**Kick-off: remote camera dolly with pan-tilt head**

Regional broadcasters want one camera to circle a presenter's table with nobody on the studio floor. We will build them a remote camera dolly on its own curved track, with a rising column and a pan-tilt head. Plan for 20 a year at a works cost of €25,000 each.

**Payload.** 35 kg of camera and lens, fixed by 3/8-16 screws to ISO 1222. Cameras reach up to 300 mm behind their balance point.

**Travel.** At least 50 degrees round the table, inside a floor area of 5.5 by 5.5 m. It must reach 1.8 m/s on the bend within a second, fully loaded and fully raised.

**Height.** The lens comes down to 1.7 m or lower and rises at least 600 mm from there, at 0.6 m/s.

**Head.** Pan goes round without end. Tilt covers 60 degrees up and 45 down. Both run at 100 degrees/s, and a reversal must not show at full zoom. Customers also put the head on their cranes, so it needs a Mitchell mount: 72.6 mm, 8 threads an inch, with an 8 mm key at 55 mm radius.

**Studio.** Indoors, on level floors, beside open microphones: 40 dB(A) at 3 m. Supply is one 230 V, 16 A outlet. The customer's desk gives RS-485 and a two-channel stop loop, and takes 75 ohm video. A stop or a power cut must leave every motion held, and no finger may reach a drive. The whole set stays under 200 kg, because it travels by van. Studio technicians service it with hand tools.

**Making.** We have CNC milling and turning, sheet work, welding, printing and an assembly shop. Our suppliers cover castings, mouldings, extrusions, forgings, gears, springs, grinding, finishing, circuit boards and drives.

The designer's answer:

The hard case is a full camera, fully raised, on the bend. I allow 13 kg for the head, so 48 kg rides on top of the column. With the column and chassis, about 110 kg moves, and its centre of mass is roughly 1.1 m above the rails. Reaching 1.8 m/s in a second takes 110 × 1.8 = 200 N, plus rolling drag.

**Getting round the table**

I choose a 2,550 mm track radius, in two 45 degree curves with a short straight at each end. The dolly is long, with axles 1,080 apart, so it covers 60 of the 90 degrees before it runs onto the straights.

A motor on the dolly would be the obvious drive. The servo and gearbox weigh 14.8 kg, though, and their noise would travel with the camera. A rack bent to the curve is a special part. I leave the motor at the track's end and haul the dolly with a 6 mm fibre rope, led round the bend by acetal rollers on three of each curve's five sleepers.

A spring on the return sheave, compressed 37 mm at 35 N/mm, gives 1,300 N, or 650 N in each strand. The traction sheave has a 30 degree V groove. At a friction of 0.15 the wedge acts like 0.15/sin 15° = 0.58, so in the worse direction the rope holds 650 × (1 − e^(−0.58π)) = 545 N. The changing way round the rollers can slacken each strand by 45 N, which leaves 507 N. The amplifier is therefore limited to 400 N rated and 500 N peak; as the friction is assumed, the grip must be measured before release, and the peak lowered if it falls short. The motor could pull 6.4 × 10 × 0.92/0.075 = 785 N, so it is larger than this track needs; with a 3:1 gearbox it would also suit a long straight. At 3,000 rpm it gives 2.4 m/s, and the desk allows 2 m/s. The rope pulls the housings against collars welded to the rails, so nothing is bolted to the floor.

**Keeping the wheels down**

Rails are 30 × 3 steel tube, welded to posts on channel sleepers. If the dolly leans wholly on the outer rail, each outer bogie puts about 550 N on the bend's 485 mm span: 550 × 485/4 over a section modulus of 1,565 mm³ is 43 MPa.

Rigid wheels can't follow this curve, so each corner has a swivelling bogie with two pairs of wheels set at 90 degrees. Measured across the dolly, the rails are 327.5 mm apart on the bend and 320 on the straight. The outer bogies rock on their axles but can't slide along them, and the inner ones slide on ball bushes to take up the 7.5 mm.

The dolly starts to tip at about 9.81 × 160/1,100 = 1.4 m/s² sideways. The rope also draws it inward, which I estimate brings this down to 1.2 m/s², or 1.7 m/s on this bend. That is below the target. A gauge of 350 would only just balance at 1.8 m/s, with nothing left for a knock. Instead I put two keeper rollers under the rail at each bogie. Each sits on an eccentric, set to just clear the rail at the track's tightest place and then clamped.

**Rising without standing tall**

A single-stage column with 600 mm of travel needs an outer tube of about 877 mm for the same guide overlap, which leaves the lowered lens near 1.68 m, with almost nothing to spare. Its 20 mm screw would stand up to 612 mm free above the nut and whirl near 2,300 rpm at best, and 0.6 m/s on a 20 mm lead needs 1,800, which is too close for a quiet column. Two stages of 343 mm solve both problems. The screw lifts the middle tube, and wire ropes over that tube's pulleys lift the inner one twice as far. The screw then turns at 1,125 rpm for 0.75 m/s at the top.

I size the lift for 75 kg, so that heavier heads can go on. With the moving stages that puts 2 × (75 + 9) × 9.81 + 64 = 1,710 N on the nut. The motor gives 3.2 × 2.5 × 2π × 0.86/0.020 = 2,160 N. That load turns the screw back with 4.9 N m, so a 9 N m power-off brake sits on the screw itself, where a broken belt can't bypass it. If the nut hits its 12 mm top buffer at full speed, the top stage has less than 24 mm to stop in: at least 0.75²/0.048 = 11.7 m/s², more than gravity. Return ropes keep it from jumping.

The tubes are standard square sections of 150, 120 and 90 mm with 5 mm walls. Profiles with built-in guideways would need three dies spread over 20 machines, and the cost aim rules that out. The price is fitting: each end plug is milled to its own tube's measured bore, the middle tube's acetal guide pads are set from outside by threaded studs, and the inner tube's play is set by shims. Fully raised, the middle tube is held over only 191 mm. At the peak rope force the dolly accelerates at 4.5 m/s², and the upper pads carry about 48 × 4.5 × 1.565/0.191 = 1.8 kN. A plain brake that holds the motor's own 6.4 N m could pull 6.4 × 10/(0.92 × 0.075) = 930 N, so the travel motor has a brake built to slip, at no more than 500 × 0.075 × 0.92/10 = 3.45 N m, to keep the stop within that force. The rear wheels still unload from about 4.3 m/s², so the keepers have to hold there too; this is to be tested fully raised. I estimate 165 MPa in the outer tube's wall, so that tube is 6061-T6, which yields at 240 MPa. Fatigue at its threaded stud holes is still to be worked out.

**A steady head**

A camera reaching 300 mm back, with its underside 100 mm below the axis, drops 300 × sin 70° + 100 × cos 70° = 316 mm at full upward tilt. The tilt axis stands 330 mm above the crossbeam. Four clamped rods and a sliding camera plate bring the load into balance.

Pan and tilt share one arrangement: a hollow 7075 spindle in two preloaded 50 × 65 × 7 bearings, a 100-tooth gear and a 20-tooth pinion on a 30:1 gearmotor. This gives 4.6 × 5 × 0.97 = 22 N m at 120 degrees/s. A 35 kg camera 30 mm out of balance needs 10 N m. The gear is split and sprung to close its backlash, with three springs of 35 N at 38 mm holding 4 N m. Harder moves open the play, so encoders read the axes themselves.

The arms and crossbeam are milled from solid, as 20 sets a year don't repay casting patterns. Both arms are the same part, so one program makes 40 a year. Most plates are laser-cut and drilled in jigs, and the wheels are turned acetal for quiet running.

**Leads, assembly and service**

One trailing lead carries mains, data, video and the stop loop along the floor inside the curve to an arm on the dolly. A drag chain climbs the column, and a slip ring passes power and signals through the pan axis. The trailing lead is a trip hazard that the studio would have to fence or mark, so a clear floor is missed. The lead must move into a drag chain in a curved tray along the track's inner side. How the chain bends round the curve and runs on along both straights is still to be worked out, and its noise is to be tested.

The curves are plugged together first and the dolly rolls on from an open end. The straights, the straps across the joints and the housings follow, then the rope is reeved and its spring jacked up. The column bolts to the deck, and the head locks on with one castle nut. Guide pads and stage ropes are adjusted from outside the column. Two jockey pulleys take up rope creep.

**Check against the brief**

- Payload, 35 kg: met for lift force and head torque; the raised column's strength and sway are to be tested.
- Camera screws: met, 3/8-16 and 5.5 mm proud. 300 mm overhang: missed at full upward tilt. It clears the crossbeam by 14 mm with the cradle as drawn, but the camera's leads arch more than 65 mm over the beam, and need a way out clear of the camera's swing.
- Travel: met, 60 degrees.
- Floor area: met, within 4.7 m each way with the lead's loop and the camera swung outward.
- 1.8 m/s within a second: drive met, with 2 m/s allowed. The inner wheels unload from about 1.7 m/s, and the keepers then hold an estimated 160 N at 2 m/s. To be tested fully raised.
- Lowest lens: met, 1.53 m. Rise: met, 686 mm. Lift speed: met, 0.75 m/s. Crawling both ways within 60 mm of each end would leave only the middle 566 mm at speed, so the lift crawls only toward an end, not away from it. That leaves 686 − 60 = 626 mm each way, run-up included. From a start at 2 m/s², 600 mm takes 0.6/0.75 + 0.75/(2 × 2) = 0.99 s, which is 0.6 m/s on average; stopping from 0.75 m/s in the last 60 mm is to be tested.
- Pan: met, endless. Tilt: met, 70 up and 50 down. Speed: met, 120 degrees/s on both.
- Reversal at full zoom: to be tested. The gearmotor's own 3 arc min stays, 3/5 = 0.6 at the axis; if that shows, a gearmotor with less play is needed.
- Mitchell mount: met, 72.6 mm, 8 threads an inch, 8 mm key at 55 mm. Desk connections: met, one socket for RS-485, stop loop and 75 ohm video.
- Noise: to be tested. The column has no seals, which suits a clean studio only.
- Supply: not shown. I estimate 9 A for the drive housing and 6 A for the dolly, 15 A in all, which is too near 16 A; the input currents must be worked out with their power factor, and peaks are to be tested.
- Holding after a stop or power cut: five power-off brakes, to be tested.
- Fingers kept out: missed along the track, where the rope and its rollers run open, and on the raised column, where the stage ropes and their upper pulleys are bare. The end housings are guarded in front, but the return housing's base, 22 mm off the floor, has two 380 × 90 mm openings under the sheave's rim, which must be covered; access to both housings is then to be tested. The track needs a fixed cover, its slot too narrow for a finger, with slimmer tow horns to suit, and the column a bellows up to the cage. Still to be worked out are horns that pass such a slot, as they are 15 mm thick with 16 mm drums beside them, and a bellows that folds into 120 mm and reaches 806 mm, clear of the drag chain; the guards' noise and mass are to be tested. The model below has neither these guards nor the trailing lead's chain and tray, and all of them must be in it before release.
- Mass: to be tested on the scales; about 180 kg is an estimate without the new guards and the lead's chain and tray, for which it leaves 20 kg.
- Hand-tool service: met for routine adjustment. Replacement plugs, foot pads and spindle spacers must be machined to fit, so we record each set's sizes and supply them finished, each spacer with the pair of bearings it was faced for; the preload they then get in the customer's head is to be tested.
- Cost: not costed, so the €25,000 stays open until parts and hours are priced. Standard tubes, shared head parts and the absence of dies and patterns serve it; the oversized travel motor and hand fitting work against it.

design.py (build123d, millimetres) builds the pieces and their assembly, and ends with product, the parts list, where each made piece names the folder of its shop programs. Its other words: bodies: what moves as one, the first standing still; joins: how the copies of a body hold; joints: a tree, each at 0 in the pose drawn; stops: copies that meet at the end of a range; loops: pins that close a linkage; couples: gears, screws, belts and cables; springs: their two ends; cables: drawn only; order: each copy with the way it comes from, and how far; show: about six seconds of the product at work; carries: the load of its use; yearly: how many are made in a year; spec: the ratings, loads, sizes and flows of such a product; drives: what moves each axis; tools: tool points with their payload. Part 1 of 6:

FILE: design.py
"""Rope-hauled camera dolly on curved track, with a telescopic column and a pan-tilt head."""

import math
from contextlib import contextmanager
from functools import cache

from build123d import *


# ---------------------------------------------------------------- sizes
STAGE_UP = 340  # each of the two stages, of STAGE_STROKE
PAN, TILT = 19, 12  # to the left, nose down

# Track. In a track frame x runs along the rails and y points to the curve's centre.
RADIUS, GAUGE, CURVE, START = 2550, 320, 45, -15
RAIL_D, RAIL_WALL, RAIL_Z, STRAIGHT = 30, 3, 95, 860
SOCKET_D, SOCKET_DEPTH = 24.4, 30  # reamed in the rail ends
SLEEPER_L, SLEEPER_W, SLEEPER_H, SLEEPER_WALL, SLEEPER_TOP = 490, 40, 20, 4, 32
SLEEPERS_A_CURVE, END_ANGLE = 5, 2
END_GAP = RADIUS * math.sin(math.radians(END_ANGLE))  # from a joint to the next sleeper
NEAR_SLEEPER, FAR_SLEEPER, NEAR_BUFFER, FAR_BUFFER, TIE_L = 725, 470, 370, 230, 390
# The dolly reaches a buffer with one axle still on the curve. The tie is clamped on as much askew, so that both bumpers meet it together
NEAR_SKEW, FAR_SKEW, TIE_PITCH = 7.5, 10.2, 324
COLLAR_D, COLLAR_L = 38, 15
POST_W, POST_T, POST_TOP = 35, 12, 81
LUG_SCREW_Y, FOOT_Y, LUG_W, LUG_T = 225, 272, 30, 12
ROPE_D, ROPE_Y, ROPE_Z, ROLLER_ROOT, ROLLER_D, ROLLER_TOP = 6, 75, 44, 40, 56, 66
# Wheels, rollers and jockey pulleys turn on one size of bearing, 8 x 22 x 11, that lies between a lip and a circlip
POCKET_D, POCKET_LIP, POCKET_TOP, CLIP_D = 21.92, -6.5, 4.5, 23
ROLLER_SPACER = ROPE_Z + POCKET_LIP - SLEEPER_TOP
ROLLER_YS = [y + (ROLLER_ROOT + ROPE_D) / 2 for y in (ROPE_Y, -ROPE_Y)]
CLAMP_T, CLAMP_W, CLAMP_SCREW_Y, CLAMP_GAP, BUMPER_Z = 30, 68, 27, 1, 152
HOME_X, HOME_ARM_Z, HOME_GAP, TRACK_LEAD_D = 90, 103, 2, 3.5  # the four switches along the track
JOCKEY_ROD_D, JOCKEY_ROD_WALL, JOCKEY_ROD_Z, JOCKEY_FACES, JOCKEY_HOLES, JOCKEY_XS = 22, 3, 97, (-15, 23), (50, -22), (-610, -455)
PULLEY_D, PULLEY_ROOT, PULLEY_W = 66, 54, 16

# End housings. In their frames x runs outward from the last rail joint.
BASE_Z, BASE_T, SIDE_T, COVER_T = 22, 10, 8, 2
BASE_TOP = BASE_Z + BASE_T
BULKHEAD_W, BULKHEAD_T, BULKHEAD_TOP, STOP_Z, BULKHEAD_SCREWS = 380, 20, 152, 133, (-175, -125, 125, 175)
WINDOW_W, WINDOW_SILL, JACK_BAR, KEY_HOLE = 220, 46, (106, 136), 6
RETURN_FRONT, RETURN_REAR, RETURN_TOP, RETURN_W, RETURN_R, RETURN_BULKHEAD = 813, 1360, 207, 430, 95, 835
RETURN_LIP, RETURN_FEET, RETURN_SIDE_SCREWS, RETURN_TOP_SCREWS = 50, (875, 1325), (920, 1100, 1280), (960, 1210)
DRIVE_FRONT, DRIVE_STEP, DRIVE_NOSE, DRIVE_TOP, DRIVE_W, DRIVE_R, DRIVE_BULKHEAD = 662, 1225, 1275, 255, 400, 93, 790
DRIVE_KNEE, DRIVE_SLOPE, DRIVE_BEND_R = 164, 48, 40
DRIVE_FEET, DRIVE_SIDE_SCREWS, DRIVE_TOP_SCREWS = (835, 1195), (870, 1020, 1160), (820, 1030, 1240)
SHEAVE_PITCH, SHEAVE_D, SHEAVE_W, GROOVE_ANGLE, UNDERCUT = 150, 162, 20, 30, 4
RETURN_X, RETURN_Z, TAKE_UP = 1170, 120, 12  # the return sheave floats so far each way
SLIDE_FRONT, SLIDE_REAR, SLIDE_W, SLIDE_T, SLIDE_SHOULDER = -155, 65, 100, 19.8, 20  # from the sheave's axle
SLIDE_SCREWS = [(x, y) for x in (-110, 35) for y in (-35, 35)]
SPRING_POST_X, SPRING_POST_L, SPRING_POST_T, SPRING_POST_SCREWS = -145, 60, 20, (-133, -100)
ROPE_SPRING = dict(wire=6, outer=42, active_coils=8, free_length=117, fitted_length=80)  # 35 N/mm and 1300 N
SEAT_T, SEAT_SPIGOT, SEAT_RECESS, SEAT_RECESS_D, JACK_L = 8, 10, 4, 12.5, 120
DRIVE_X, DRIVE_Z, BRIDGE_Z, BRIDGE_T, GEARBOX, TRAVEL_RATIO = 915, 62, 90, 12, 120, 10
PILLARS = [(x, y) for x in (-65, 65) for y in (-92, 92)]
GEARBOX_SCREWS = [(x, y) for x in (-48, 48) for y in (-48, 48)]
DRIVE_INSIDE = DRIVE_W - 2 * SIDE_T - 1  # guard and socket panel fill the housing from side to side
PANEL_T, PANEL_H, PANEL_SOCKETS, PANEL_SCREWS = 5, 50, (-45, 45), (-140, 0, 140)
GUARD_T, GUARD_W, GUARD_TOP, GUARD_GLAND = 3, 264, 160, (24, 82)
GUARD_SCREWS = [(y, z) for y in (-122, 122) for z in (60, 140)]
GUARD_VENTS, BASE_VENTS = [(y, z) for y in (-120, -40, 40, 120) for z in range(175, 240, 10)], [(x, y) for x in (DRIVE_X, 1105) for y in range(-44, 45, 22)]
DRIVE_EARTHS = {"supply": (1190, -10), "cover": (1195, -130), "guard": (824, -45)}  # on the base
GUARD_EARTH, COVER_EARTH = (-20, 82), (24, -130)

# Dolly
AXLE_X, AXLE_Z, AXLE_D, AXLE_BODY, JOURNAL_D, JOURNALS = 540, 210, 30, 277, 20, (30.4, 89)
CENTRE_Y = math.sqrt(RADIUS**2 - AXLE_X**2)
DECK_TOP, DECK_T, DECK_L, DECK_W, DECK_END_W = 240, 8, 1060, 330, 284
DECK_UNDER = DECK_TOP - DECK_T
NOTCH_Y, NOTCH_W, NOTCH_DEPTH = -22, 26, 30
SKIRT_L, SKIRT_Y, SKIRT_BOTTOM, SKIRT_R, SKIRT_T, SKIRT_HOLE_D, SKIRT_HOLE_Z = 790, 215, 133, 30, 2, 25.5, 190
SKIRT_SCREW_Y, SKIRT_SCREW_Z = 175, 150
RIB_XS, RIB_T, RIB_SCREW_Y = (-384, -235, 235, 384), 12, 140
SPAR_Y, SPAR_T, SPAR_BOTTOM, SPAR_END_BOTTOM, SPAR_END = 85, 15, 172, 188, 566
SPAR_SUNK_XS, SPAR_BRIGHT_XS, COLUMN_BOLT_XS = (-488, 488), (-330, 330), (-165, 165)
SPAR_GLAND = (200, 197)
HORN_T, HORN_Y, HORN_XS = 15, 57.5, (415, 505)
DRUM_X, DRUM_ZS, DRUM_SCREWS, SLEEVE_D = 550, (ROPE_Z + (PULLEY_ROOT + ROPE_D) / 2, 158), [(-17, 9), (17, 9)], 8.9
DECK_SOCKET, DECK_CABLE, HANDLES, HANDLE_PITCH = (-275, 35), (128, 0), ((-285, -120), (285, -120)), 60
WHEEL_D, WHEEL_W, WHEEL_X, BEAM, BEAM_L = 50, 16, 58, 40, 150
WHEEL_OUT = (WHEEL_D + RAIL_D) / 2  # wheel and rail centres from the beam's, along its faces
WHEEL_SPACER = WHEEL_OUT + POCKET_LIP - BEAM / 2
BEAM_Z = RAIL_Z + WHEEL_OUT * math.sqrt(2)
HEAD_DROP, HEAD_W, HEAD_R = 41, 30, 19
# On the curve the rope draws the dolly inward, and the outer bogies' king pins hold it from far above the rail
KING_D, KING_SHOULDER, KING_THREAD, KING_THREAD_L, KING_HEAD_D, KING_BUSH_D, KING_WASHER_T = 12, 25, 10, 16, 18, 14, 2
BEAM_FLAT = AXLE_Z - HEAD_DROP - KING_WASHER_T - 1 - BEAM_Z
FLOAT_W, FLOAT_R, BALL_BUSH_D, BALL_BUSH_L = 48, 21, 32, 45  # the inner bogies' heads
# A keeper roller faces each pair of wheels across the rail. The gap lets the curved rail's bow and coat through; an eccentric sets it
KEEPER_W, KEEPER_FOOT, KEEPER_SCREW_X, KEEPER_SPACER, KEEPER_D, KEEPER_ROLLER_W, KEEPER_GAP = 40, 10, 14, 3, 22, 7, 0.7
KEEPER_THROW, KEEPER_FLATS = 0.5, 10
KEEPER_OUT = WHEEL_OUT - BEAM / 2 + (RAIL_D + KEEPER_D) / 2 + KEEPER_GAP  # its axis, from the beam's face
KEEPER_NOSE, KEEPER_NOSE_W = WHEEL_OUT - KEEPER_ROLLER_W / 2 - KEEPER_SPACER, 18
VANE_L, VANE_T, VANE_Z, VANE_REACH, VANE_SCREWS = 400, 2, 123, -44, [(-45, 181), (45, 181)]
TOW_X, TOW_W, TOW_T, TOW_BOLT_YS, TOW_Y, TRAILING_D, LEAD_CLAMP = 207, 40, 8, (105, 150), 415, 12, (20, 40, 18)
DECK_EARTH, CABLE_HOLE = (50, 140), 30

# Column. In its frame z = 0 is the top of the base plate.
PLATE_T, PLATE_X0, PLATE_X1, PLATE_W, CASE_H, CASE_FLOOR = 12, -192, 182, 200, 38, 7
OUTER, MIDDLE, INNER, TUBE_WALL, TUBE_R = 150, 120, 90, 5, 2
PLUG_PLAY = 0.2  # extrusions vary, so each plug is finished to the measured bore of its own tube, less this
OUTER_L, MIDDLE_L, INNER_L, MOUTH_T = 620, 630, 590, 5
STAGE_STROKE, MIDDLE_FOOT, INNER_FOOT = 343, 48, 145  # the feet with the column closed
FOOT_H, FOOT_SCREW_XS, FOOT_BOLT = 22, (-40, -20, 0, 20, 40), 52
STRIP_X, STRIP_W, STRIP_T, STRIP_L, STRIP_FROM, STRIP_SCREWS = 5, 10, 3, 610, 10, (15, 305, 595)
GUIDE_ZS, STUD_X, STUD_L, STUD_NUT_D, STUD_NUT_T, PAD_W, PAD_H = (472, 593), 19, 10, 20, 4, 54, 30
STUD_TIP, PAD_ADJUST = 9, 1
MIDDLE_PAD_X, MIDDLE_PAD_D, MIDDLE_PAD_SEAT, MIDDLE_PAD_PLAY = 42, 20, 5.5, 0.1
SHIM_T, GUIDE_PLAY, FOOT_PAD_W, TONGUE_W, TONGUE_L = 0.5, 0.03, 44, 68, 22  # shims of 0.1 to 1 are picked to suit each tube
STAGE_ROPE_D, STAGE_ROPE_X, STAGE_PIN_Y, STAGE_PITCH, STAGE_PULLEY_ZS, PULLEY_SLOT = 2.5, -50, -46, 40, (45, 580), (49, 9)
ANCHOR_Z, ANCHOR_SCREW_XS = 495, (-55, -35)
ANCHOR_T, ANCHOR_TOP, ANCHOR_BOTTOM, ANCHOR_SLIDE = 8, 24, -22, 3
PORT_SCREWS = [(17, 127), (28, 409), (28, 446)]  # in the tube's rear face: they blank the ball screw's greasing port and a cable guide's holes
ROPE_KEEPER_Z, ROPE_KEEPER_XS, ROPE_KEEPER_H = 613, (-50, -40), 20
MOUTH_SCREW_XS, MOUTH_SCREW_DOWN, BLOCK_SCREW_X, PLUG_SCREW_X, TOP_SCREW_X = (-28, 28), 8, 25, 12, 18
NUT_BLOCK_H, NUT_PCD, RETAINER_PCD, INNER_FLANGE_T, PLUG_H, TOP_FLANGE_T = 22, 50, 48, 16, 25, 10
LEAD, NUT_L, LIFT_MOTOR_X, BELT_TEETH, BELT_Z = 20, 45, -142, (24, 60), -27
TOP_BUFFER_H, LIFT_BUFFERS = 12, [(x, y) for x in (-38, 38) for y in (-38, 38)]
SCREW_TOP = MIDDLE_FOOT + STAGE_STROKE + NUT_L + TOP_BUFFER_H
BRAKE_D, BRAKE_H, BRAKE_PCD, BRAKE_Z = 80, 36, 68, -PLATE_T - CASE_H
BRAKE_PLUG, BRAKE_LEAD_Y, MOTOR_BOX, MOTOR_BOX_Z = (55, -87), -69, (38, 20, 66), 62
BELT_CASE_X, BELT_CASE_L, BELT_CASE_W = -54, 272, 120
CASE_SCREWS = [(BELT_CASE_X + s * (BELT_CASE_L / 2 - 9), t * (BELT_CASE_W / 2 - 9)) for s in (-1, 1) for t in (-1, 1)]
SWITCH_LEAD = 30  # each column switch trips so far before its end of the stroke
BOX_DEPTH, BOX_W, BOX_H, BOX_BACK_T, BOX_LID_T, BOX_SCREW_ZS = 97, 144, 331, 10, 6, (40, 165, 290)
BOX_BACK_SCREWS = [(y, z) for y in (-55, 55) for z in (45, 305)]
BOX_INSIDE, BOX_LID_Z = BOX_W - 2 * COVER_T - 0.4, BOX_H - BOX_LID_T
BOX_GLANDS, BOX_LOOM = [(140, 45), (125, 5)], (128, 45)
BOX_POST, BOX_POST_X, BOX_POST_ZS, AMPLIFIER_SCREWS = 10, 162, (71, 289), [(124, 166), (124, 199)]
BOX_EARTHS, BOX_COVER_EARTH = {"supply": (49, 75), "cover": (61, 85)}, (150, 90)
CAGE_D, CAGE_FLOOR_T, CAGE_TOP_T, CAGE_POST_L, CAGE_POST_D, CAGE_PCD = 170, 10, 14, 101, 12, 150
CAGE_POST_ANGLES, CAGE_BOLT_PCD = (-65, -25, 115, 155), 60
CHAIN_D, CHAIN_Y, CHAIN_XS, CHAIN_ARM_Z, CHAIN_ARM_SCREWS = 24, 100, (-135, 68), 604, (-62, -48)
LUG_ANGLE, LUG_REACH, LUG_SCREWS = math.degrees(math.atan2(CHAIN_Y, CHAIN_XS[1])), math.hypot(CHAIN_Y, CHAIN_XS[1]), (58, 76)

# Head. In its frame z = 0 is the top of the cage, and the camera looks along x.
MITCHELL_D, MITCHELL_PITCH, MITCHELL_L, KEY_R, CASTLE_SLOT = 72.6, 25.4 / 8, 42, 55, 14  # Mitchell mount: 2.86 inch, 8 threads an inch
YOKE_Z, YOKE_W, YOKE_DEPTH, YOKE_H, LID_T, YOKE_FLOOR, YOKE_RIM = 21, 398, 165, 60, 3, 5, 7
YOKE_BELLY, YOKE_NECK, YOKE_CHAMFER = 110, 135, (22, 18)
ARM_W, ARM_T, ARM_L, ARM_COVER_T = 105, 40, 330, 3
CASE_W, CASE_TOP, CASE_DROP, CASE_FOOT_W, CASE_STEP = 145, 60, 135, 126, 10
TILT_Z = YOKE_Z + YOKE_H + ARM_L
ARM_INSIDE = YOKE_W / 2 - ARM_T
# One stack for pan and tilt, from the face of its first bearing
SPINDLE_D, SPINDLE_BORE, SHOULDER_D, SHOULDER_L, SPINDLE_PCD, PILOT = 50, 26, 54, 13, 39, 3
BEARING_D, BEARING_W, STACK, BOSS_D = 65, 7, 32, 76
BEARING_SEAT = BEARING_D - 0.01  # K7: tighter would close the thin rings' play
PRELOAD = 0.1  # the lip between the outer rings is so much longer than the spacer between the inner ones, for bearings of middling play
SPINDLE_TOP = STACK + PILOT - 0.3  # short of the hub's floor, so that the screws clamp the inner rings
MODULE, GEAR_TEETH, PINION_TEETH, GEAR_HUB, GEAR_W, BACKLASH, GEAR_SEAT = 1, 100, 20, 6, 10, 0.04, SPINDLE_D + 0.04
PINION_Y = -MODULE * (GEAR_TEETH + PINION_TEETH) / 2
LEAF_T, LEAF_PLAY, LEAF_PCD, LEAF_SCREW_ANGLE, GEAR_HOLE_ANGLE, LEAF_SHOULDER = 3.9, 0.1, 76, 40, 80, 2
GEAR_SPRING = dict(wire=0.8, outer=5, active_coils=8, free_length=20, fitted_length=15)  # three of 35 N hold 4 N m
GEARMOTOR_SCREWS, GEARMOTOR_PILOT = [(x, y) for x in (-20.5, 20.5) for y in (-10, 10)], 12
SHIELD_W, SHIELD_L, SHIELD_T, SHIELD_POST_L, SHIELD_POSTS = 148, 180, 1, 47, [(x, y) for x in (-62, 62) for y in (-70, 70)]
TILT_STOP_D, TILT_STOP_R, TILT_STOP_ANGLE = 16, 57, 10  # ahead of straight down
STACK_Y = ARM_INSIDE - 1  # in an arm's frame z runs outward from here, and y is up
ARM_RIM_Z = YOKE_W / 2 - ARM_COVER_T - STACK_Y
ARM_SCREWS, ARM_DOWELS = [(x, z) for x in (-36, 36) for z in (9, 30)], [(-22, 27), (22, 27)]
ARM_WAY, ARM_WAY_D, GROMMET_D = 16, 20, 22  # the leads go through with their plugs on
ARM_COVER_SCREWS = [(x, y) for x in (-49, 49) for y in (-170, -235, -300)]
CASE_SCREWS_AT = [(-66.5, -12), (66.5, -12), (-57, -128), (57, -128)]
LID_SCREWS = [(x, y) for x in (-79, 79) for y in (-90, 0, 90)] + [(x, y) for x in (-49, 49) for y in (-146, 146)]
SADDLE, SADDLES, SADDLE_PITCH = (10, 24, 7), [(-64, y) for y in (-62, 62)], 14
SADDLE_SCREWS = [(x, y + s * SADDLE_PITCH / 2) for x, y in SADDLES for s in (-1, 1)]
BOARD_W, BOARD_L, BOARD_Y, BOARD_Z = 80, 110, -236, 10
BOARD_PLUGS = {"bus": (-14, -44), "motor": (12, -44), "encoder": (0, 47)}
BOARD_HOLES = [(x, y) for x in (-32, 32) for y in (-50, 50)]
ROD_D, ROD_X, ROD_Y, ROD_L, CAP_SCREW_X, CAP_H = 16, 48, 132, 225, 14, 36
CRADLE_DROP, CRADLE_L, CRADLE_W, CRADLE_T, CAMERA_PLATE_T = 112, 130, 290, 15, 12
BALANCE_Y, CAMERA_SCREW_X, CAMERA_THREAD = 26, 95, 25.4 * 3 / 8  # tripod screws, 3/8-16 UNC
CAMERA_SLOT_L, CAMERA_HEAD_D, CAMERA_HEAD_SEAT, CAMERA_SCREW_L, CAMERA_SOCKET = 250, 18, 5.5, 12, 7  # they stand 5.5 proud, to ISO 1222
SLIP_PCD = 60

# Cased electrical units: length, width, height.
UNITS = {"travel amplifier": (180, 70, 150), "lift amplifier": (150, 58, 62), "supply": (125, 58, 62), "relay": (70, 23, 62), "contactor": (60, 22, 50), "resistor": (130, 40, 22)}
DRIVE_UNITS = {"Travel amplifier": ("travel amplifier", 1100, 125), "Safety relay": ("relay", 1110, -150), "Braking resistor": ("resistor", 1090, -105)}
BOX_UNITS = {"Lift amplifier": ("lift amplifier", 205, (UNITS["lift amplifier"][1] - BOX_INSIDE) / 2), "Power supply": ("supply", 200, 34), "Safety relay": ("relay", 68, -30), "Contactor": ("contactor", 68, -56)}

ALU, ALU_SHEET, STEEL, STAINLESS, ACETAL = "aluminium 6061-T6", "aluminium 5052-H32", "mild steel S235", "stainless steel 304", "acetal (POM)"
BLACK, POWDER, SILVER, ZINC, BRIGHT = "black anodised", "black paint", "aluminium", "zinc steel", "stainless steel"
UP, DOWN, PLUS_X, MINUS_X, PLUS_Y, MINUS_Y = (0, 0, 1), (0, 0, -1), (1, 0, 0), (-1, 0, 0), (0, 1, 0), (0, -1, 0)
LOW = (Align.CENTER, Align.CENTER, Align.MIN)

# ---------------------------------------------------------------- features
PITCH = {3: 0.5, 4: 0.7, 5: 0.8, 6: 1, 8: 1.25, 10: 1.5, 12: 1.75}
CLEARANCE = {3: 3.4, 4: 4.5, 5: 5.5, 6: 6.6, 8: 9, 10: 11, 12: 13.5}
COUNTERBORE = {3: 6.5, 4: 8, 5: 9.5, 6: 11, 8: 14.5}
PIECES, SHAPES = {}, {}


def piece(**facts):
    """Lists the function's piece under its name."""

    def listed(make):
        folder = make.__name__.removeprefix("make_")
        name = folder.replace("_", " ").capitalize()
        PIECES[name], SHAPES[name] = facts if "bought" in facts else {"folder": folder, **facts}, cache(make)
        return SHAPES[name]

    return listed


def thread(male, d, start, end, pitch=None):
    return {"male": male, "d": d, "pitch": pitch or PITCH[d], "from": list(start), "to": list(end)}


def half_section(*points):
    """The half section (r, z) of a round piece."""
    with BuildSketch(Plane.XZ) as section:
        Polygon(*points, align=None)
    return section.sketch


def ring(bore, d, z0, z1, edge=0.5):
    """The half section of a ring or, without a bore, a rod; its edges are broken."""
    outside = [(d / 2 - edge, z0), (d / 2, z0 + edge), (d / 2, z1 - edge), (d / 2 - edge, z1)] if edge else [(d / 2, z0), (d / 2, z1)]
    return half_section((bore / 2, z0), *outside, (bore / 2, z1))


def sink(points, normal, *section):
    """Cuts a hole of that half section (r, depth) at each point of a face."""
    outline = [(0, 0), *section] + ([(0, section[-1][1])] if section[-1][0] else [])
    tool = Solid.revolve(Face(Wire.make_polygon([(r, 0, -depth) for r, depth in outline])), 360, Axis.Z)
    with Locations(*[Plane(p, z_dir=normal) for p in points]):
        add(tool, mode=Mode.SUBTRACT)


def drill(d, depth, points, normal=UP, point=False):
    sink(points, normal, (d / 2, 0), (d / 2, depth), *[(0, depth + 0.18 * d)] * point)


def tap(d, depth, points, normal=UP):
    """A blind tapped hole, drilled three pitches deeper than its thread."""
    core, end = d - PITCH[d], depth + 3 * PITCH[d]
    sink(points, normal, (d / 2, 0), (d / 2, depth), (core / 2, depth), (core / 2, end), (0, end + 0.18 * core))


def counterbore(d, depth, through, points, normal=UP):
    sink(points, normal, (COUNTERBORE[d] / 2, 0), (COUNTERBORE[d] / 2, depth), (CLEARANCE[d] / 2, depth), (CLEARANCE[d] / 2, through))


def countersink(d, through, points, normal=UP):
    """For an ISO 10642 head, flush."""
    sink(points, normal, (1.12 * d, 0), (CLEARANCE[d] / 2, 1.12 * d - CLEARANCE[d] / 2), (CLEARANCE[d] / 2, through))


def hexagon(across, z):
    with BuildSketch(Plane.XY.offset(z)) as sketch:
        RegularPolygon(across / 2, 6, major_radius=False)
    return sketch.sketch


def coil(wire, outer, fitted_length, **_):
    with BuildPart() as spring:
        revolve(ring(outer - 2 * wire, outer, 0, fitted_length, 0), Axis.Z)
    return spring.part


def keyway(width, reach, z):
    with BuildSketch(Plane.XY.offset(z)) as sketch:
        Rectangle(reach, width, align=(Align.MIN, Align.CENTER))
    return sketch.sketch


def polar(r, angle):
    return r * math.cos(math.radians(angle)), r * math.sin(math.radians(angle))


def bolt_circle(d, z, count=4, first=45):
    return [(*polar(d / 2, first + 360 * k / count), z) for k in range(count)]


def level(points, z):
    return [(x, y, z) for x, y in points]


def four_faces(width, points):
    """Points (x, z) on the front of a square tube and on its three other faces, with each face's normal."""
    return [([tuple(Vector(x, -width / 2, z).rotate(Axis.Z, a)) for x, z in points], tuple(Vector(MINUS_Y).rotate(Axis.Z, a))) for a in (0, 90, 180, 270)]


def four_turns(x, y, z):
    return [tuple(Vector(x, y, z).rotate(Axis.Z, a)) for a in (0, 90, 180, 270)]


def gear_outline(teeth, z):
    """Involute teeth of 20 degrees, one of them on x."""
    pitch, pressure = MODULE * teeth / 2, math.radians(20)
    base, tip, root = pitch * math.cos(pressure), pitch + MODULE, pitch - 1.25 * MODULE
    involute = lambda a: math.tan(a) - a
    half = lambda r: math.degrees((math.pi * MODULE / 2 - BACKLASH) / (2 * pitch) + involute(pressure) - involute(math.acos(min(base / r, 1))))
    flank = (max(base, root), pitch, tip)
    edges = []
    for a in [360 * k / teeth for k in range(teeth)]:
        for side in (-1, 1):
            edges.append(Edge.make_three_point_arc(*[polar(r, a + side * half(r)) for r in flank]))
            if base > root:
                edges.append(Edge.make_line(polar(root, a + side * half(root)), polar(base, a + side * half(base))))
        edges.append(Edge.make_line(polar(tip, a - half(tip)), polar(tip, a + half(tip))))
        edges.append(Edge.make_line(polar(root, a + half(root)), polar(root, a + 360 / teeth - half(root))))
    with BuildSketch(Plane.XY.offset(z)) as sketch:
        add(Face(Wire(edges)))
    return sketch.sketch


# ---------------------------------------------------------------- track
def curved_rail(radius):
    """Starts at the origin along x and curves toward y."""
    with BuildPart() as rail:
        with BuildSketch(Plane.YZ):
            Circle(RAIL_D / 2)
            Circle(RAIL_D / 2 - RAIL_WALL, mode=Mode.SUBTRACT)
        revolve(axis=Axis((0, radius, 0), UP), revolution_arc=CURVE)
        x, y = polar(radius, CURVE - 90)
        drill(SOCKET_D, SOCKET_DEPTH, [(0, 0, 0)], MINUS_X)
        drill(SOCKET_D, SOCKET_DEPTH, [(x, y + radius, 0)], (*polar(1, CURVE), 0))
    return rail.part


@piece(material=STEEL, finish=POWDER)
def make_outer_rail():
    return curved_rail(RADIUS + GAUGE / 2)


@piece(material=STEEL, finish=POWDER)
def make_inner_rail():
    return curved_rail(RADIUS - GAUGE / 2)


@piece(material=STEEL, finish=POWDER)
def make_straight_rail():
    with BuildPart() as rail:
        with BuildSketch(Plane.YZ):
            Circle(RAIL_D / 2)
            Circle(RAIL_D / 2 - RAIL_WALL, mode=Mode.SUBTRACT)
        extrude(amount=STRAIGHT)
        drill(SOCKET_D, SOCKET_DEPTH, [(0, 0, 0)], MINUS_X)
    return rail.part


@piece(material=STEEL, finish=POWDER)
def make_rail_collar():
    """Welded on a straight rail."""
    with BuildPart() as collar:
        revolve(ring(RAIL_D + 0.1, COLLAR_D, 0, COLLAR_L), Axis.Z)
    return collar.part


@piece(material=STAINLESS, finish=BRIGHT)
def make_joint_cone():
    """Pressed into one rail end."""
    tight, easy = SOCKET_D / 2 + 0.02, SOCKET_D / 2 - 0.05
    with BuildPart() as cone:
        revolve(half_section((7, -SOCKET_DEPTH), (tight - 0.5, -SOCKET_DEPTH), (tight, 2 - SOCKET_DEPTH), (tight, -0.5), (easy, 0), (easy, 14), (10, 26), (7, 26)), Axis.Z)
    return cone.part


def channel(length):
    """Along y, open below, its top on z = 0."""
    with BuildSketch(Plane.XZ.offset(-length / 2)) as section:
        Rectangle(SLEEPER_W, SLEEPER_H, align=(Align.CENTER, Align.MAX))
        with Locations((0, -SLEEPER_WALL)):
            Rectangle(SLEEPER_W - 2 * SLEEPER_WALL, SLEEPER_H, align=(Align.CENTER, Align.MAX), mode=Mode.SUBTRACT)
    return section.sketch


@piece(material=STEEL, finish=POWDER)
def make_sleeper():
    with BuildPart() as sleeper:
        extrude(channel(SLEEPER_L), SLEEPER_L)
        drill(CLEARANCE[8], SLEEPER_WALL, [(0, y, 0) for y in (-LUG_SCREW_Y, LUG_SCREW_Y)])
        drill(8.2, SLEEPER_WALL, [(0, y, 0) for y in (0, *ROLLER_YS)])
    return sleeper.part


@piece(material=STEEL, finish=POWDER)
def make_buffer_tie():
    with BuildPart() as tie:
        extrude(channel(TIE_L), TIE_L)
        drill(10, SLEEPER_WALL, [(0, y, 0) for y in (-TIE_PITCH / 2, TIE_PITCH / 2)])
        drill(CLEARANCE[6], SLEEPER_WALL, [(0, ROLLER_YS[1] / math.cos(math.radians(NEAR_SKEW)), 0)])
    return tie.part


@piece(material=STEEL, finish=POWDER)
def make_rail_post():
    """Flat bar, coped to the rail. It is welded across its two ends only, as the keeper rollers pass close by its sides."""
    with BuildPart() as post:
        with BuildSketch(Plane.YZ):
            Rectangle(POST_T, POST_TOP - SLEEPER_TOP, align=(Align.CENTER, Align.MIN))
            with Locations((0, RAIL_Z - SLEEPER_TOP)):
                Circle(RAIL_D / 2 + 0.02, mode=Mode.SUBTRACT)
        extrude(amount=POST_W / 2, both=True)
    return post.part


@piece(material=STEEL, finish=POWDER)
def make_joint_strap():
    with BuildPart() as strap:
        with BuildSketch():
            SlotCenterToCenter(2 * END_GAP, 26)
        extrude(amount=4)
        drill(CLEARANCE[8], 4, [(x, 0, 4) for x in (-END_GAP, END_GAP)])
    return strap.part


@piece(material=ALU, finish=SILVER)
def make_foot_lug():
    """Lies in the end of a sleeper, whose flanges keep it from turning."""
    reach = FOOT_Y - LUG_SCREW_Y
    with BuildPart() as lug:
        with BuildSketch():
            with Locations((0, reach / 2)):
                SlotCenterToCenter(reach, LUG_W, rotation=90)
        extrude(amount=-LUG_T)
        drill(8, LUG_T, [(0, 0, 0)])
        drill(10, LUG_T, [(0, reach, 0)])
    return lug.part


def bearing_pocket(high, low):
    """From the upper face down: lead-in, circlip groove, seat and lip."""
    seat, clip = POCKET_D / 2, POCKET_TOP + 1.1
    lead_in = [(12, high)] * (high > 8) + [(12, 8), (seat, 7)]
    return [*lead_in, (seat, clip), (CLIP_D / 2, clip), (CLIP_D / 2, POCKET_TOP), (seat, POCKET_TOP), (seat, POCKET_LIP), (9.5, POCKET_LIP), (9.5, low)]


@piece(material=ACETAL, finish="black plastic")
def make_rope_roller():
    """The origin is at the rope's height. A rope that lands high is led down the cone into the groove."""
    r, root, low, high = ROLLER_D / 2, ROLLER_ROOT / 2, SLEEPER_TOP + 1 - ROPE_Z, ROLLER_TOP - ROPE_Z
    with BuildPart() as roller:
        revolve(half_section((r, low), (r, low + 3), (root, -3.5), (root, 3.5), (r, high - 1.5), (r, high), *bearing_pocket(high, low)), Axis.Z)
    return roller.part


@piece(material="stainless steel 303", finish=BRIGHT)
def make_roller_spacer():
    with BuildPart() as spacer:
        revolve(ring(8.2, 12, 0, ROLLER_SPACER, 0.3), Axis.Z)
    return spacer.part


@piece(material=ALU, finish=BLACK)
def make_home_post():
    """Holds a switch under the dolly's vane, between the rope's two strands."""
    top = HOME_ARM_Z - SLEEPER_TOP
    with BuildPart() as post:
        with BuildSketch(Plane.XZ) as outline:
            Polygon((-12, 0), (12, 0), (12, top - 12), (HOME_X + 11, top - 12), (HOME_X + 11, top), (-12, top), align=None)
            fillet([v for v in outline.vertices() if v.Y > 1], 3)
        extrude(amount=7.5, both=True)
        tap(8, 14, [(0, 0, 0)], DOWN)
        drill(8, 12, [(HOME_X, 0, top)])
    return post.part


@piece(material=ALU, finish=BLACK)
def make_buffer_stand():
    """The lower jaw of a rail clamp; the origin is on the rail's centre."""
    with BuildPart() as stand:
        with BuildSketch(Plane.YZ):
            foot, top, w = SLEEPER_TOP - RAIL_Z, -CLAMP_GAP / 2, CLAMP_W / 2
            Polygon((-18, foot), (18, foot), (w, -25), (w, top), (-w, top), (-w, -25), align=None)
            Circle(RAIL_D / 2, mode=Mode.SUBTRACT)
        extrude(amount=CLAMP_T / 2, both=True)
        tap(6, 16, [(0, y, top) for y in (-CLAMP_SCREW_Y, CLAMP_SCREW_Y)])
        tap(8, 18, [(0, 0, foot)], DOWN)
    return stand.part


@piece(material=ALU, finish=BLACK)
def make_buffer_block():
    """The upper jaw, which carries the bumper."""
    high = BUMPER_Z - RAIL_Z
    with BuildPart() as block:
        with BuildSketch(Plane.YZ) as outline:
            with Locations((0, CLAMP_GAP / 2)):
                Rectangle(CLAMP_W, 16, align=(Align.CENTER, Align.MIN))
                Rectangle(34, high, align=(Align.CENTER, Align.MIN))
            with Locations((0, high + CLAMP_GAP / 2)):
                Circle(17)
            Circle(RAIL_D / 2, mode=Mode.SUBTRACT)
            fillet([v for v in outline.vertices() if abs(abs(v.X) - 17) < 0.01 and 10 < v.Y < 20], 4.5)
        extrude(amount=CLAMP_T / 2, both=True)
        drill(CLEARANCE[6], 16, [(0, y, 16 + CLAMP_GAP / 2) for y in (-CLAMP_SCREW_Y, CLAMP_SCREW_Y)])
        drill(8, CLAMP_T, [(CLAMP_T / 2, 0, high)], PLUS_X)
    return block.part


@piece(material="free-cutting steel 11SMnPb30", finish=ZINC)
def make_jockey_pillar():
    high = JOCKEY_ROD_Z - SLEEPER_TOP
    with BuildPart() as pillar:
        revolve(half_section((0, 0), (9.5, 0), (10, 0.5), (10, high - 25), (16, high - 19), (16, high + 19), (15, high + 20), (0, high + 20)), Axis.Z)
        drill(JOCKEY_ROD_D + 0.2, 32, [(16, 0, high)], PLUS_X)
        drill(6, 20, [(0, 0, high + 20)])
        tap(6, 16, [(0, 0, 0)], DOWN)
    return pillar.part


JOCKEY_ROD_L = NEAR_SLEEPER - NEAR_BUFFER + 45


@piece(material=STEEL, finish="blackened steel")
def make_jockey_rod():
    with BuildPart() as rod:
        with BuildSketch(Plane.YZ):
            Circle(JOCKEY_ROD_D / 2)
            Circle(JOCKEY_ROD_D / 2 - JOCKEY_ROD_WALL, mode=Mode.SUBTRACT)
        extrude(amount=JOCKEY_ROD_L)
    return rod.part


@piece(material=ALU, finish=BLACK)
def make_jockey_arm():
    """Slides on the rod, along x; sliding the two arms together takes up rope."""
    front, back = JOCKEY_FACES
    with BuildPart() as arm:
        with BuildSketch(Plane.XZ.offset(-back)):
            with Locations((0, sum(JOCKEY_HOLES) / 2)):
                SlotCenterToCenter(JOCKEY_HOLES[0] - JOCKEY_HOLES[1], 26, rotation=90)
        extrude(amount=back - front)
        drill(JOCKEY_ROD_D + 0.2, 26, [(13, 0, 0)], PLUS_X)
        tap(8, 16, [(0, front, z) for z in JOCKEY_HOLES], MINUS_Y)
        drill(8, back, [(0, back, 0)], PLUS_Y)
    return arm.part


def pulley_rim():
    r, root, w = PULLEY_D / 2, PULLEY_ROOT / 2, PULLEY_W / 2
    return [(r, -w), (r, 2.5 - w), (root, -3.3), (root, 3.3), (r, w - 2.5), (r, w)]


@piece(material=ACETAL, finish="#8b93a3 plastic")
def make_jockey_pulley():
    with BuildPart() as pulley:
        revolve(half_section(*pulley_rim(), *bearing_pocket(PULLEY_W / 2, -PULLEY_W / 2)), Axis.Z)
    return pulley.part


# ---------------------------------------------------------------- end housings
@piece(material=ALU, finish=BLACK)
def make_bulkhead():
    """Takes the rail ends."""
    with BuildPart() as bulkhead:
        with BuildSketch(Plane.YZ) as outline:
            with Locations((0, BASE_TOP)):
                Rectangle(BULKHEAD_W, BULKHEAD_TOP - BASE_TOP, align=(Align.CENTER, Align.MIN))
            for low, high in ((WINDOW_SILL, JACK_BAR[0]), (JACK_BAR[1], BULKHEAD_TOP)):
                with Locations((0, low)):
                    Rectangle(WINDOW_W, high - low, align=(Align.CENTER, Align.MIN), mode=Mode.SUBTRACT)
            fillet([v for v in outline.vertices() if v.Y > BASE_TOP + 1], 6)
            with Locations((-GAUGE / 2, RAIL_Z), (GAUGE / 2, RAIL_Z)):
                Circle(RAIL_D / 2 + 0.25, mode=Mode.SUBTRACT)
        extrude(amount=BULKHEAD_T)
        drill(8, BULKHEAD_T, [(0, y, STOP_Z) for y in (-GAUGE / 2, GAUGE / 2)], MINUS_X)
        drill(12, BULKHEAD_T, [(0, 0, RETURN_Z)], MINUS_X)
        for side in (-1, 1):
            drill(8, (BULKHEAD_W - GAUGE) / 2, [(BULKHEAD_T / 2, side * BULKHEAD_W / 2, RAIL_Z)], (0, side, 0))
        tap(6, 17, [(BULKHEAD_T / 2, y, BASE_TOP) for y in BULKHEAD_SCREWS], DOWN)
        tap(4, 10, [(0, y, z) for y, z in GUARD_SCREWS], MINUS_X)
    return bulkhead.part


def guard_outline(*holes):
    """Fills the gap between the bumpers; holes are (y, z, diameter)."""
    with Locations((0, BASE_Z)):
        RectangleRounded(GUARD_W, GUARD_TOP - BASE_Z, 6, align=(Align.CENTER, Align.MIN))
    for y, z, d in [*holes, *[(y, z, CLEARANCE[4]) for y, z in GUARD_SCREWS]]:
        with Locations((y, z)):
            Circle(d / 2, mode=Mode.SUBTRACT)


@piece(material=ALU_SHEET, finish=POWDER)
def make_return_guard():
    """Reaches up to the cover's lip, and keeps hands from the sheave."""
    with BuildPart() as guard:
        with BuildSketch(Plane.YZ):
            guard_outline((-69, 96, 26), (77, 155, 26), (0, RETURN_Z, CLEARANCE[12]))
        extrude(amount=-GUARD_T)
    return guard.part


@piece(material=ALU_SHEET, finish=POWDER)
def make_drive_guard():
    """The housing's front wall, from base to roof and from side to side."""
    low, high = BULKHEAD_TOP - 1, DRIVE_TOP - COVER_T - 0.5
    with BuildPart() as guard:
        with BuildSketch(Plane.YZ):
            with Locations((0, low)):
                RectangleRounded(DRIVE_INSIDE, high - low, 2, align=(Align.CENTER, Align.MIN))
            guard_outline((-73, 60, 14), (73, 60, 14), (*GUARD_GLAND, 16.3), (*GUARD_EARTH, CLEARANCE[4]))
            with Locations(*GUARD_VENTS):
                SlotOverall(60, 4, mode=Mode.SUBTRACT)
        extrude(amount=-GUARD_T)
    return guard.part


def foot_places(xs, width):
    return [(x, side * (width / 2 - SIDE_T - 19)) for x in xs for side in (-1, 1)]


def base_holes(bulkhead, width, feet, side_screws):
    """What both housings' bases have."""
    countersink(6, BASE_T, [(bulkhead + BULKHEAD_T / 2, y, BASE_Z) for y in BULKHEAD_SCREWS], DOWN)
    drill(10, BASE_T, level(foot_places(feet, width), BASE_TOP))
    for side in (-1, 1):
        tap(5, 14, [(x, side * (width / 2 - SIDE_T), BASE_Z + BASE_T / 2) for x in side_screws], (0, side, 0))


@piece(material=ALU, finish=BLACK)
def make_return_base():
    with BuildPart() as base:
        with BuildSketch(Plane.XY.offset(BASE_Z)):
            with Locations((RETURN_BULKHEAD, 0)):
                Rectangle(RETURN_REAR - COVER_T - 1 - RETURN_BULKHEAD, RETURN_W - 2 * SIDE_T, align=(Align.MIN, Align.CENTER))
            with Locations((1100, -115), (1100, 115)):
                RectangleRounded(380, 90, 15, mode=Mode.SUBTRACT)
        extrude(amount=BASE_T)
        base_holes(RETURN_BULKHEAD, RETURN_W, RETURN_FEET, RETURN_SIDE_SCREWS)
        drill(8, BASE_T, [(RETURN_X + x, y, BASE_TOP) for x, y in SLIDE_SCREWS])
    return base.part


RETURN_REAR_SCREW_Z = 55


@piece(material=ALU, finish=POWDER)
def make_return_side():
    """Drilled alike on both faces, so that it serves left and right."""
    front, rear, top = RETURN_FRONT + COVER_T, RETURN_REAR - COVER_T, RETURN_TOP - COVER_T
    with BuildPart() as side:
        with BuildSketch(Plane.XZ) as outline:
            Polygon((front, BASE_Z), (rear, BASE_Z), (rear, top), (front, top), align=None)
            fillet(outline.vertices().group_by(Axis.Y)[-1], RETURN_R - COVER_T)
            fillet(outline.vertices().group_by(Axis.Y)[0].sort_by(Axis.X)[0], 45)
        extrude(amount=SIDE_T / 2, both=True)
        drill(CLEARANCE[5], SIDE_T, [(x, SIDE_T / 2, BASE_Z + BASE_T / 2) for x in RETURN_SIDE_SCREWS], PLUS_Y)
        drill(KEY_HOLE, SIDE_T, [(RETURN_BULKHEAD + BULKHEAD_T / 2, SIDE_T / 2, RAIL_Z)], PLUS_Y)  # a key reaches the rail's set screw
        tap(4, 10, [(x, 0, top) for x in RETURN_TOP_SCREWS])
        tap(4, 10, [(rear, 0, RETURN_REAR_SCREW_Z)], PLUS_X)
    return side.part


def folded(plane, thickness, radii, corners):
    """A sheet's section: its outer face runs through the corners, rounded by radii, and the metal lies on its left."""
    corners = [Vector(*c) for c in corners]
    ways = [(b - a).normalized() for a, b in zip(corners, corners[1:])]
    lefts = [Vector(-w.Y, w.X) * thickness for w in ways]
    mitres = [lefts[0], *[(a + b) / (1 + a.dot(b) / thickness**2) for a, b in zip(lefts, lefts[1:])], lefts[-1]]
    inside = [c + m for c, m in zip(corners, mitres)]
    with BuildSketch(plane) as section:
        with BuildLine():
            FilletPolyline(*corners, radius=list(radii))
            FilletPolyline(*inside, radius=[r - thickness for r in radii])
            Line(corners[0], inside[0])
            Line(corners[-1], inside[-1])
        make_face()
    return section.sketch


RETURN_LIP_L = 12


def return_fold():
    run = RETURN_R * math.tan(math.radians(RETURN_LIP / 2))
    knee = Vector(RETURN_FRONT + RETURN_R - run, RETURN_TOP)
    lip = knee + Vector(*polar(run + RETURN_LIP_L, 180 + RETURN_LIP))
    return Plane.XZ, COVER_T, (RETURN_R, RETURN_R), [(RETURN_REAR, BASE_Z), (RETURN_REAR, RETURN_TOP), knee, lip]


@piece(material=ALU_SHEET, finish=POWDER)
def make_return_cover():
    y = RETURN_W / 2 - SIDE_T / 2
    with BuildPart() as cover:
        extrude(folded(*return_fold()), RETURN_W / 2, both=True)
        drill(CLEARANCE[4], COVER_T, [(x, s * y, RETURN_TOP) for x in RETURN_TOP_SCREWS for s in (-1, 1)])
        drill(CLEARANCE[4], COVER_T, [(RETURN_REAR, s * y, RETURN_REAR_SCREW_Z) for s in (-1, 1)], PLUS_X)
    return cover.part


@piece(material=ALU, finish=SILVER, threads=[thread(False, 12, (0, 0, 0), (0, 0, SLIDE_T))])
def make_tension_slide():
    """Floats on the base, guided by four shoulder screws in its slots."""
    with BuildPart() as slide:
        with BuildSketch():
            with Locations((SLIDE_FRONT, 0)):
                RectangleRounded(SLIDE_REAR - SLIDE_FRONT, SLIDE_W, 8, align=(Align.MIN, Align.CENTER))
            with Locations(*SLIDE_SCREWS):
                SlotCenterToCenter(2 * TAKE_UP - 0.1, 10.1, mode=Mode.SUBTRACT)
        extrude(amount=SLIDE_T)
        drill(12, SLIDE_T, [(0, 0, SLIDE_T)])
        countersink(8, SLIDE_T, [(x, 0, 0) for x in SPRING_POST_SCREWS], DOWN)
    return slide.part


SPRING_UP = RETURN_Z - BASE_TOP - SLIDE_T


@piece(material=ALU, finish=SILVER)
def make_spring_post():
    """Takes the spring at the height of the rope, so that nothing cocks the slide."""
    x0, x1, top = SPRING_POST_X, SPRING_POST_X + SPRING_POST_L, SPRING_UP + 22
    with BuildPart() as post:
        with BuildSketch(Plane.XZ) as outline:
            Polygon((x0, 0), (x1, 0), (x1, 25), (x0 + 20, top), (x0, top), align=None)
            fillet([v for v in outline.vertices() if v.Y > 1 and v.X > x0 + 1], 6)
        extrude(amount=SPRING_POST_T / 2, both=True)
        tap(8, 18, [(x, 0, 0) for x in SPRING_POST_SCREWS], DOWN)
        tap(6, 14, [(x0, 0, SPRING_UP)], MINUS_X)
    return post.part


@piece(material="free-cutting steel 11SMnPb30", finish=ZINC)
def make_spring_seat():
    """One is screwed to the post."""
    r, spigot, bore = ROPE_SPRING["outer"] / 2, ROPE_SPRING["outer"] / 2 - ROPE_SPRING["wire"] - 0.5, CLEARANCE[6] / 2
    with BuildPart() as seat:
        revolve(half_section((SEAT_RECESS_D / 2, -SEAT_T), (r - 0.5, -SEAT_T), (r, 0.5 - SEAT_T), (r, 0), (spigot, 0), (spigot, SEAT_SPIGOT - 1), (spigot - 1, SEAT_SPIGOT), (bore, SEAT_SPIGOT), (bore, SEAT_RECESS - SEAT_T), (SEAT_RECESS_D / 2, SEAT_RECESS - SEAT_T)), Axis.Z)
    return seat.part


@piece(material="spring steel", finish=ZINC)
def make_rope_spring():
    return coil(**ROPE_SPRING)


SHEAVE_HUB = 30
AXLE_SEAT = RETURN_Z - SHEAVE_HUB / 2 - BASE_TOP - SLIDE_T


@piece(material="steel C45", finish="blackened steel", threads=[thread(True, 12, (0, 0, -3), (0, 0, 1 - SLIDE_T))])
def make_sheave_axle():
    """Tightened by a tommy bar."""
    tip, top = 1 - SLIDE_T, AXLE_SEAT + SHEAVE_HUB - 0.3
    with BuildPart() as axle:
        revolve(half_section((0, tip), (4.8, tip), (6, tip + 1.2), (6, -3), (4.8, -3), (4.8, 0), (20, 0), (20, AXLE_SEAT - 4), (13, AXLE_SEAT - 4), (13, AXLE_SEAT), (10, AXLE_SEAT), (10, top - 1), (9, top), (0, top)), Axis.Z)
        tap(8, 16, [(0, 0, top)])
        drill(6.5, 40, [(20, 0, 7)], PLUS_X)
    return axle.part


def sheave_rim(root, at_root, at_rim):
    """From the web's lower face, round a V groove of those half widths, to its upper face."""
    r, w = SHEAVE_D / 2, SHEAVE_W / 2
    return [(r, -w), (r, -at_rim), (root, -at_root), (root, at_root), (r, at_rim), (r, w)]


@piece(material=ALU, finish=SILVER)
def make_return_sheave():
    h, w, seat = SHEAVE_HUB / 2, SHEAVE_W / 2, 41.98 / 2  # N7, for 6004 bearings
    with BuildPart() as sheave:
        revolve(half_section((21.5, -h), (30, -h), (30, -w), *sheave_rim((SHEAVE_PITCH - ROPE_D) / 2 - 1, 2, 6), (30, w), (30, h), (21.5, h), (seat, h - 0.5), (seat, 3), (18.5, 3), (18.5, -3), (seat, -3), (seat, 0.5 - h)), Axis.Z)
        drill(24, SHEAVE_W, bolt_circle(100, w, 6, 30))
    return sheave.part


@piece(material="free-cutting steel 11SMnPb30", finish="blackened steel")
def make_sheave_spacer():
    """Between the inner rings."""
    with BuildPart() as spacer:
        revolve(ring(20.2, 26, -3, 3, 0.3), Axis.Z)
    return spacer.part


@piece(material=ALU, finish=SILVER)
def make_traction_sheave():
    """Hard-anodised."""
    w, flank, root = SHEAVE_W / 2, math.radians(GROOVE_ANGLE / 2), (SHEAVE_PITCH - ROPE_D) / 2 - UNDERCUT
    apex = SHEAVE_PITCH / 2 - ROPE_D / 2 / math.sin(flank)
    rim = sheave_rim(root, *[(r - apex) * math.tan(flank) for r in (root, SHEAVE_D / 2)])
    with BuildPart() as sheave:
        revolve(half_section((13, -w), *rim, (26, w), (26, 22), (13, 22), (12.5, 21.5), (12.5, 0.5 - w)), Axis.Z)
        extrude(keyway(8, 15.8, -w), 32, mode=Mode.SUBTRACT)
        drill(24, SHEAVE_W, bolt_circle(100, w, 6, 30))
    return sheave.part


def unit_screws(kind, middle, across):
    return [(middle + s * (UNITS[kind][0] / 2 + 6), across) for s in (-1, 1)]

@piece(material=ALU, finish=BLACK)
def make_drive_base():
    with BuildPart() as base:
        with BuildSketch(Plane.XY.offset(BASE_Z)):
            with Locations((DRIVE_BULKHEAD, 0)):
                Rectangle(DRIVE_STEP - PANEL_T - DRIVE_BULKHEAD, DRIVE_W - 2 * SIDE_T, align=(Align.MIN, Align.CENTER))
            with Locations(*BASE_VENTS):  # too narrow for a finger
                SlotOverall(140, 10, mode=Mode.SUBTRACT)
        extrude(amount=BASE_T)
        base_holes(DRIVE_BULKHEAD, DRIVE_W, DRIVE_FEET, DRIVE_SIDE_SCREWS)
        countersink(8, BASE_T, [(DRIVE_X + x, y, BASE_Z) for x, y in PILLARS], DOWN)
        drill(4, BASE_T, level([*DRIVE_EARTHS.values(), *[p for unit in DRIVE_UNITS.values() for p in unit_screws(*unit)]], BASE_TOP))
        tap(4, 10, [(DRIVE_STEP - PANEL_T, y, BASE_Z + BASE_T / 2) for y in PANEL_SCREWS], PLUS_X)
    return base.part


DRIVE_BROW = DRIVE_FRONT + (DRIVE_TOP - COVER_T - DRIVE_KNEE) / math.tan(math.radians(DRIVE_SLOPE))
DRIVE_CHIN = DRIVE_TOP - 2 * DRIVE_R + COVER_T
DRIVE_WRAP, DRIVE_TAIL = 178, 52  # the cover runs on under the nose, back to the socket panel


@piece(material=ALU, finish=POWDER)
def make_drive_side():
    top = DRIVE_TOP - COVER_T
    with BuildPart() as side:
        with BuildSketch(Plane.XZ) as outline:
            Polygon((DRIVE_BULKHEAD, BASE_Z), (DRIVE_STEP, BASE_Z), (DRIVE_STEP, DRIVE_CHIN), (DRIVE_NOSE, DRIVE_CHIN), (DRIVE_NOSE, top), (DRIVE_BROW, top), (DRIVE_FRONT, DRIVE_KNEE), (DRIVE_FRONT, 65), align=None)
            with Locations((DRIVE_NOSE, DRIVE_TOP - DRIVE_R)):
                Circle(DRIVE_R - COVER_T)
            fillet([v for v in outline.vertices() if abs(v.X - DRIVE_BROW) < 0.01], DRIVE_BEND_R - COVER_T)
            fillet([v for v in outline.vertices() if abs(v.X - DRIVE_FRONT) < 0.01], 10)
        extrude(amount=SIDE_T / 2, both=True)
        drill(CLEARANCE[5], SIDE_T, [(x, SIDE_T / 2, BASE_Z + BASE_T / 2) for x in DRIVE_SIDE_SCREWS], PLUS_Y)
        drill(KEY_HOLE, SIDE_T, [(DRIVE_BULKHEAD + BULKHEAD_T / 2, SIDE_T / 2, RAIL_Z)], PLUS_Y)
        tap(4, 10, [(x, 0, top) for x in DRIVE_TOP_SCREWS])
    return side.part


DRIVE_LIP_L = 115  # from the brow's corner


def drive_fold():
    run = DRIVE_R * math.tan(math.radians(DRIVE_WRAP / 2))
    apex = Vector(DRIVE_NOSE + run, DRIVE_TOP)
    brow = Vector(DRIVE_BROW - COVER_T * math.tan(math.radians(DRIVE_SLOPE / 2)), DRIVE_TOP)
    tail, lip = apex + Vector(*polar(run + DRIVE_TAIL, -DRIVE_WRAP)), brow + Vector(*polar(DRIVE_LIP_L, 180 + DRIVE_SLOPE))
    return Plane.XZ, COVER_T, (DRIVE_R, DRIVE_BEND_R), [tail, apex, brow, lip]


def tail_earth():
    """The earth stud's place on the outside of the cover's tail, and the way out there."""
    x, z, _ = drive_fold()[3][0] + Vector(*polar(COVER_EARTH[0], 180 - DRIVE_WRAP))
    out_x, out_z = polar(1, 90 - DRIVE_WRAP)
    return (x, COVER_EARTH[1], z), (out_x, 0, out_z)


@piece(material=ALU_SHEET, finish="#8d8f93 paint")
def make_drive_cover():
    with BuildPart() as cover:
        extrude(folded(*drive_fold()), DRIVE_W / 2, both=True)
        drill(CLEARANCE[4], COVER_T, [(x, s * (DRIVE_W - SIDE_T) / 2, DRIVE_TOP) for x in DRIVE_TOP_SCREWS for s in (-1, 1)])
        place, out = tail_earth()
        drill(CLEARANCE[4], COVER_T, [place], out)
    return cover.part


@piece(material=ALU, finish=SILVER)
def make_bridge_pillar():
    high = BRIDGE_Z - BASE_TOP
    with BuildPart() as pillar:
        revolve(ring(0, 22, 0, high), Axis.Z)
        tap(8, 17, [(0, 0, high)])
        tap(8, 17, [(0, 0, 0)], DOWN)
    return pillar.part


@piece(material=ALU, finish=SILVER)
def make_gear_bridge():
    """Carries the gearbox over the traction sheave."""
    with BuildPart() as bridge:
        with BuildSketch():
            RectangleRounded(160, 214, 15)
            Circle(40.2, mode=Mode.SUBTRACT)
        extrude(amount=BRIDGE_T)
        drill(CLEARANCE[8], BRIDGE_T, level(PILLARS + GEARBOX_SCREWS, BRIDGE_T))
    return bridge.part


PANEL_SOCKET_Z = 50


@piece(material=ALU, finish=BLACK)
def make_socket_panel():
    with BuildPart() as panel:
        with BuildSketch(Plane.YZ):
            with Locations((0, BASE_Z + PANEL_H / 2)):
                RectangleRounded(DRIVE_INSIDE, PANEL_H, 2)
        extrude(amount=PANEL_T)
        drill(CLEARANCE[4], PANEL_T, [(PANEL_T, y, BASE_Z + BASE_T / 2) for y in PANEL_SCREWS], PLUS_X)
        drill(20, PANEL_T, [(PANEL_T, y, PANEL_SOCKET_Z) for y in PANEL_SOCKETS], PLUS_X)
        drill(SKIRT_HOLE_D, PANEL_T, [(PANEL_T, 0, PANEL_SOCKET_Z)], PLUS_X)
    return panel.part


# ---------------------------------------------------------------- dolly
HORN_SCREWS = [(end * x, HORN_Y) for end in (-1, 1) for x in HORN_XS]
HANDLE_SCREWS = [(x + s * HANDLE_PITCH / 2, y) for x, y in HANDLES for s in (-1, 1)]


@piece(material=ALU, finish=BLACK)
def make_deck():
    with BuildPart() as deck:
        with BuildSketch(Plane.XY.offset(DECK_UNDER)) as outline:
            quarter = [(DECK_L / 2, DECK_END_W / 2), (SKIRT_L / 2 + 75, DECK_END_W / 2), (SKIRT_L / 2 + 5, DECK_W / 2)]
            half = quarter + [(-x, y) for x, y in reversed(quarter)]
            Polygon(*half, *[(-x, -y) for x, y in half], align=None)
            fillet([v for v in outline.vertices() if abs(abs(v.X) - quarter[1][0]) < 0.01], 150)
            fillet([v for v in outline.vertices() if abs(abs(v.X) - DECK_L / 2) < 0.01], 6)
            with Locations((BELT_CASE_X, 0)):  # the column's belt case hangs here
                RectangleRounded(BELT_CASE_L + 6, BELT_CASE_W + 6, 8, mode=Mode.SUBTRACT)
            with Locations(DECK_CABLE):
                Circle(CABLE_HOLE / 2 + 1, mode=Mode.SUBTRACT)
            with Locations((BRAKE_PLUG[0], BRAKE_LEAD_Y)):  # the brake's lead
                SlotCenterToCenter(2 * (BRAKE_LEAD_Y - BRAKE_PLUG[1]), 12, rotation=90, mode=Mode.SUBTRACT)
            with Locations((-DECK_L / 2, NOTCH_Y)):
                SlotOverall(2 * NOTCH_DEPTH, NOTCH_W, mode=Mode.SUBTRACT)
        extrude(amount=DECK_T)
        countersink(8, DECK_T, level(HORN_SCREWS + [(x, y) for x in SPAR_SUNK_XS for y in (-SPAR_Y, SPAR_Y)], DECK_TOP))
        drill(CLEARANCE[8], DECK_T, [(x, y, DECK_TOP) for x in SPAR_BRIGHT_XS + COLUMN_BOLT_XS for y in (-SPAR_Y, SPAR_Y)])
        countersink(6, DECK_T, [(x, y, DECK_TOP) for x in RIB_XS for y in (-RIB_SCREW_Y, RIB_SCREW_Y)])
        drill(5, DECK_T, level(HANDLE_SCREWS, DECK_TOP))
        drill(20, DECK_T, level([DECK_SOCKET], DECK_TOP))
        drill(8, DECK_T, [(TOW_X, y, DECK_TOP) for y in TOW_BOLT_YS])
        drill(4, DECK_T, level([DECK_EARTH], DECK_TOP))
    return deck.part
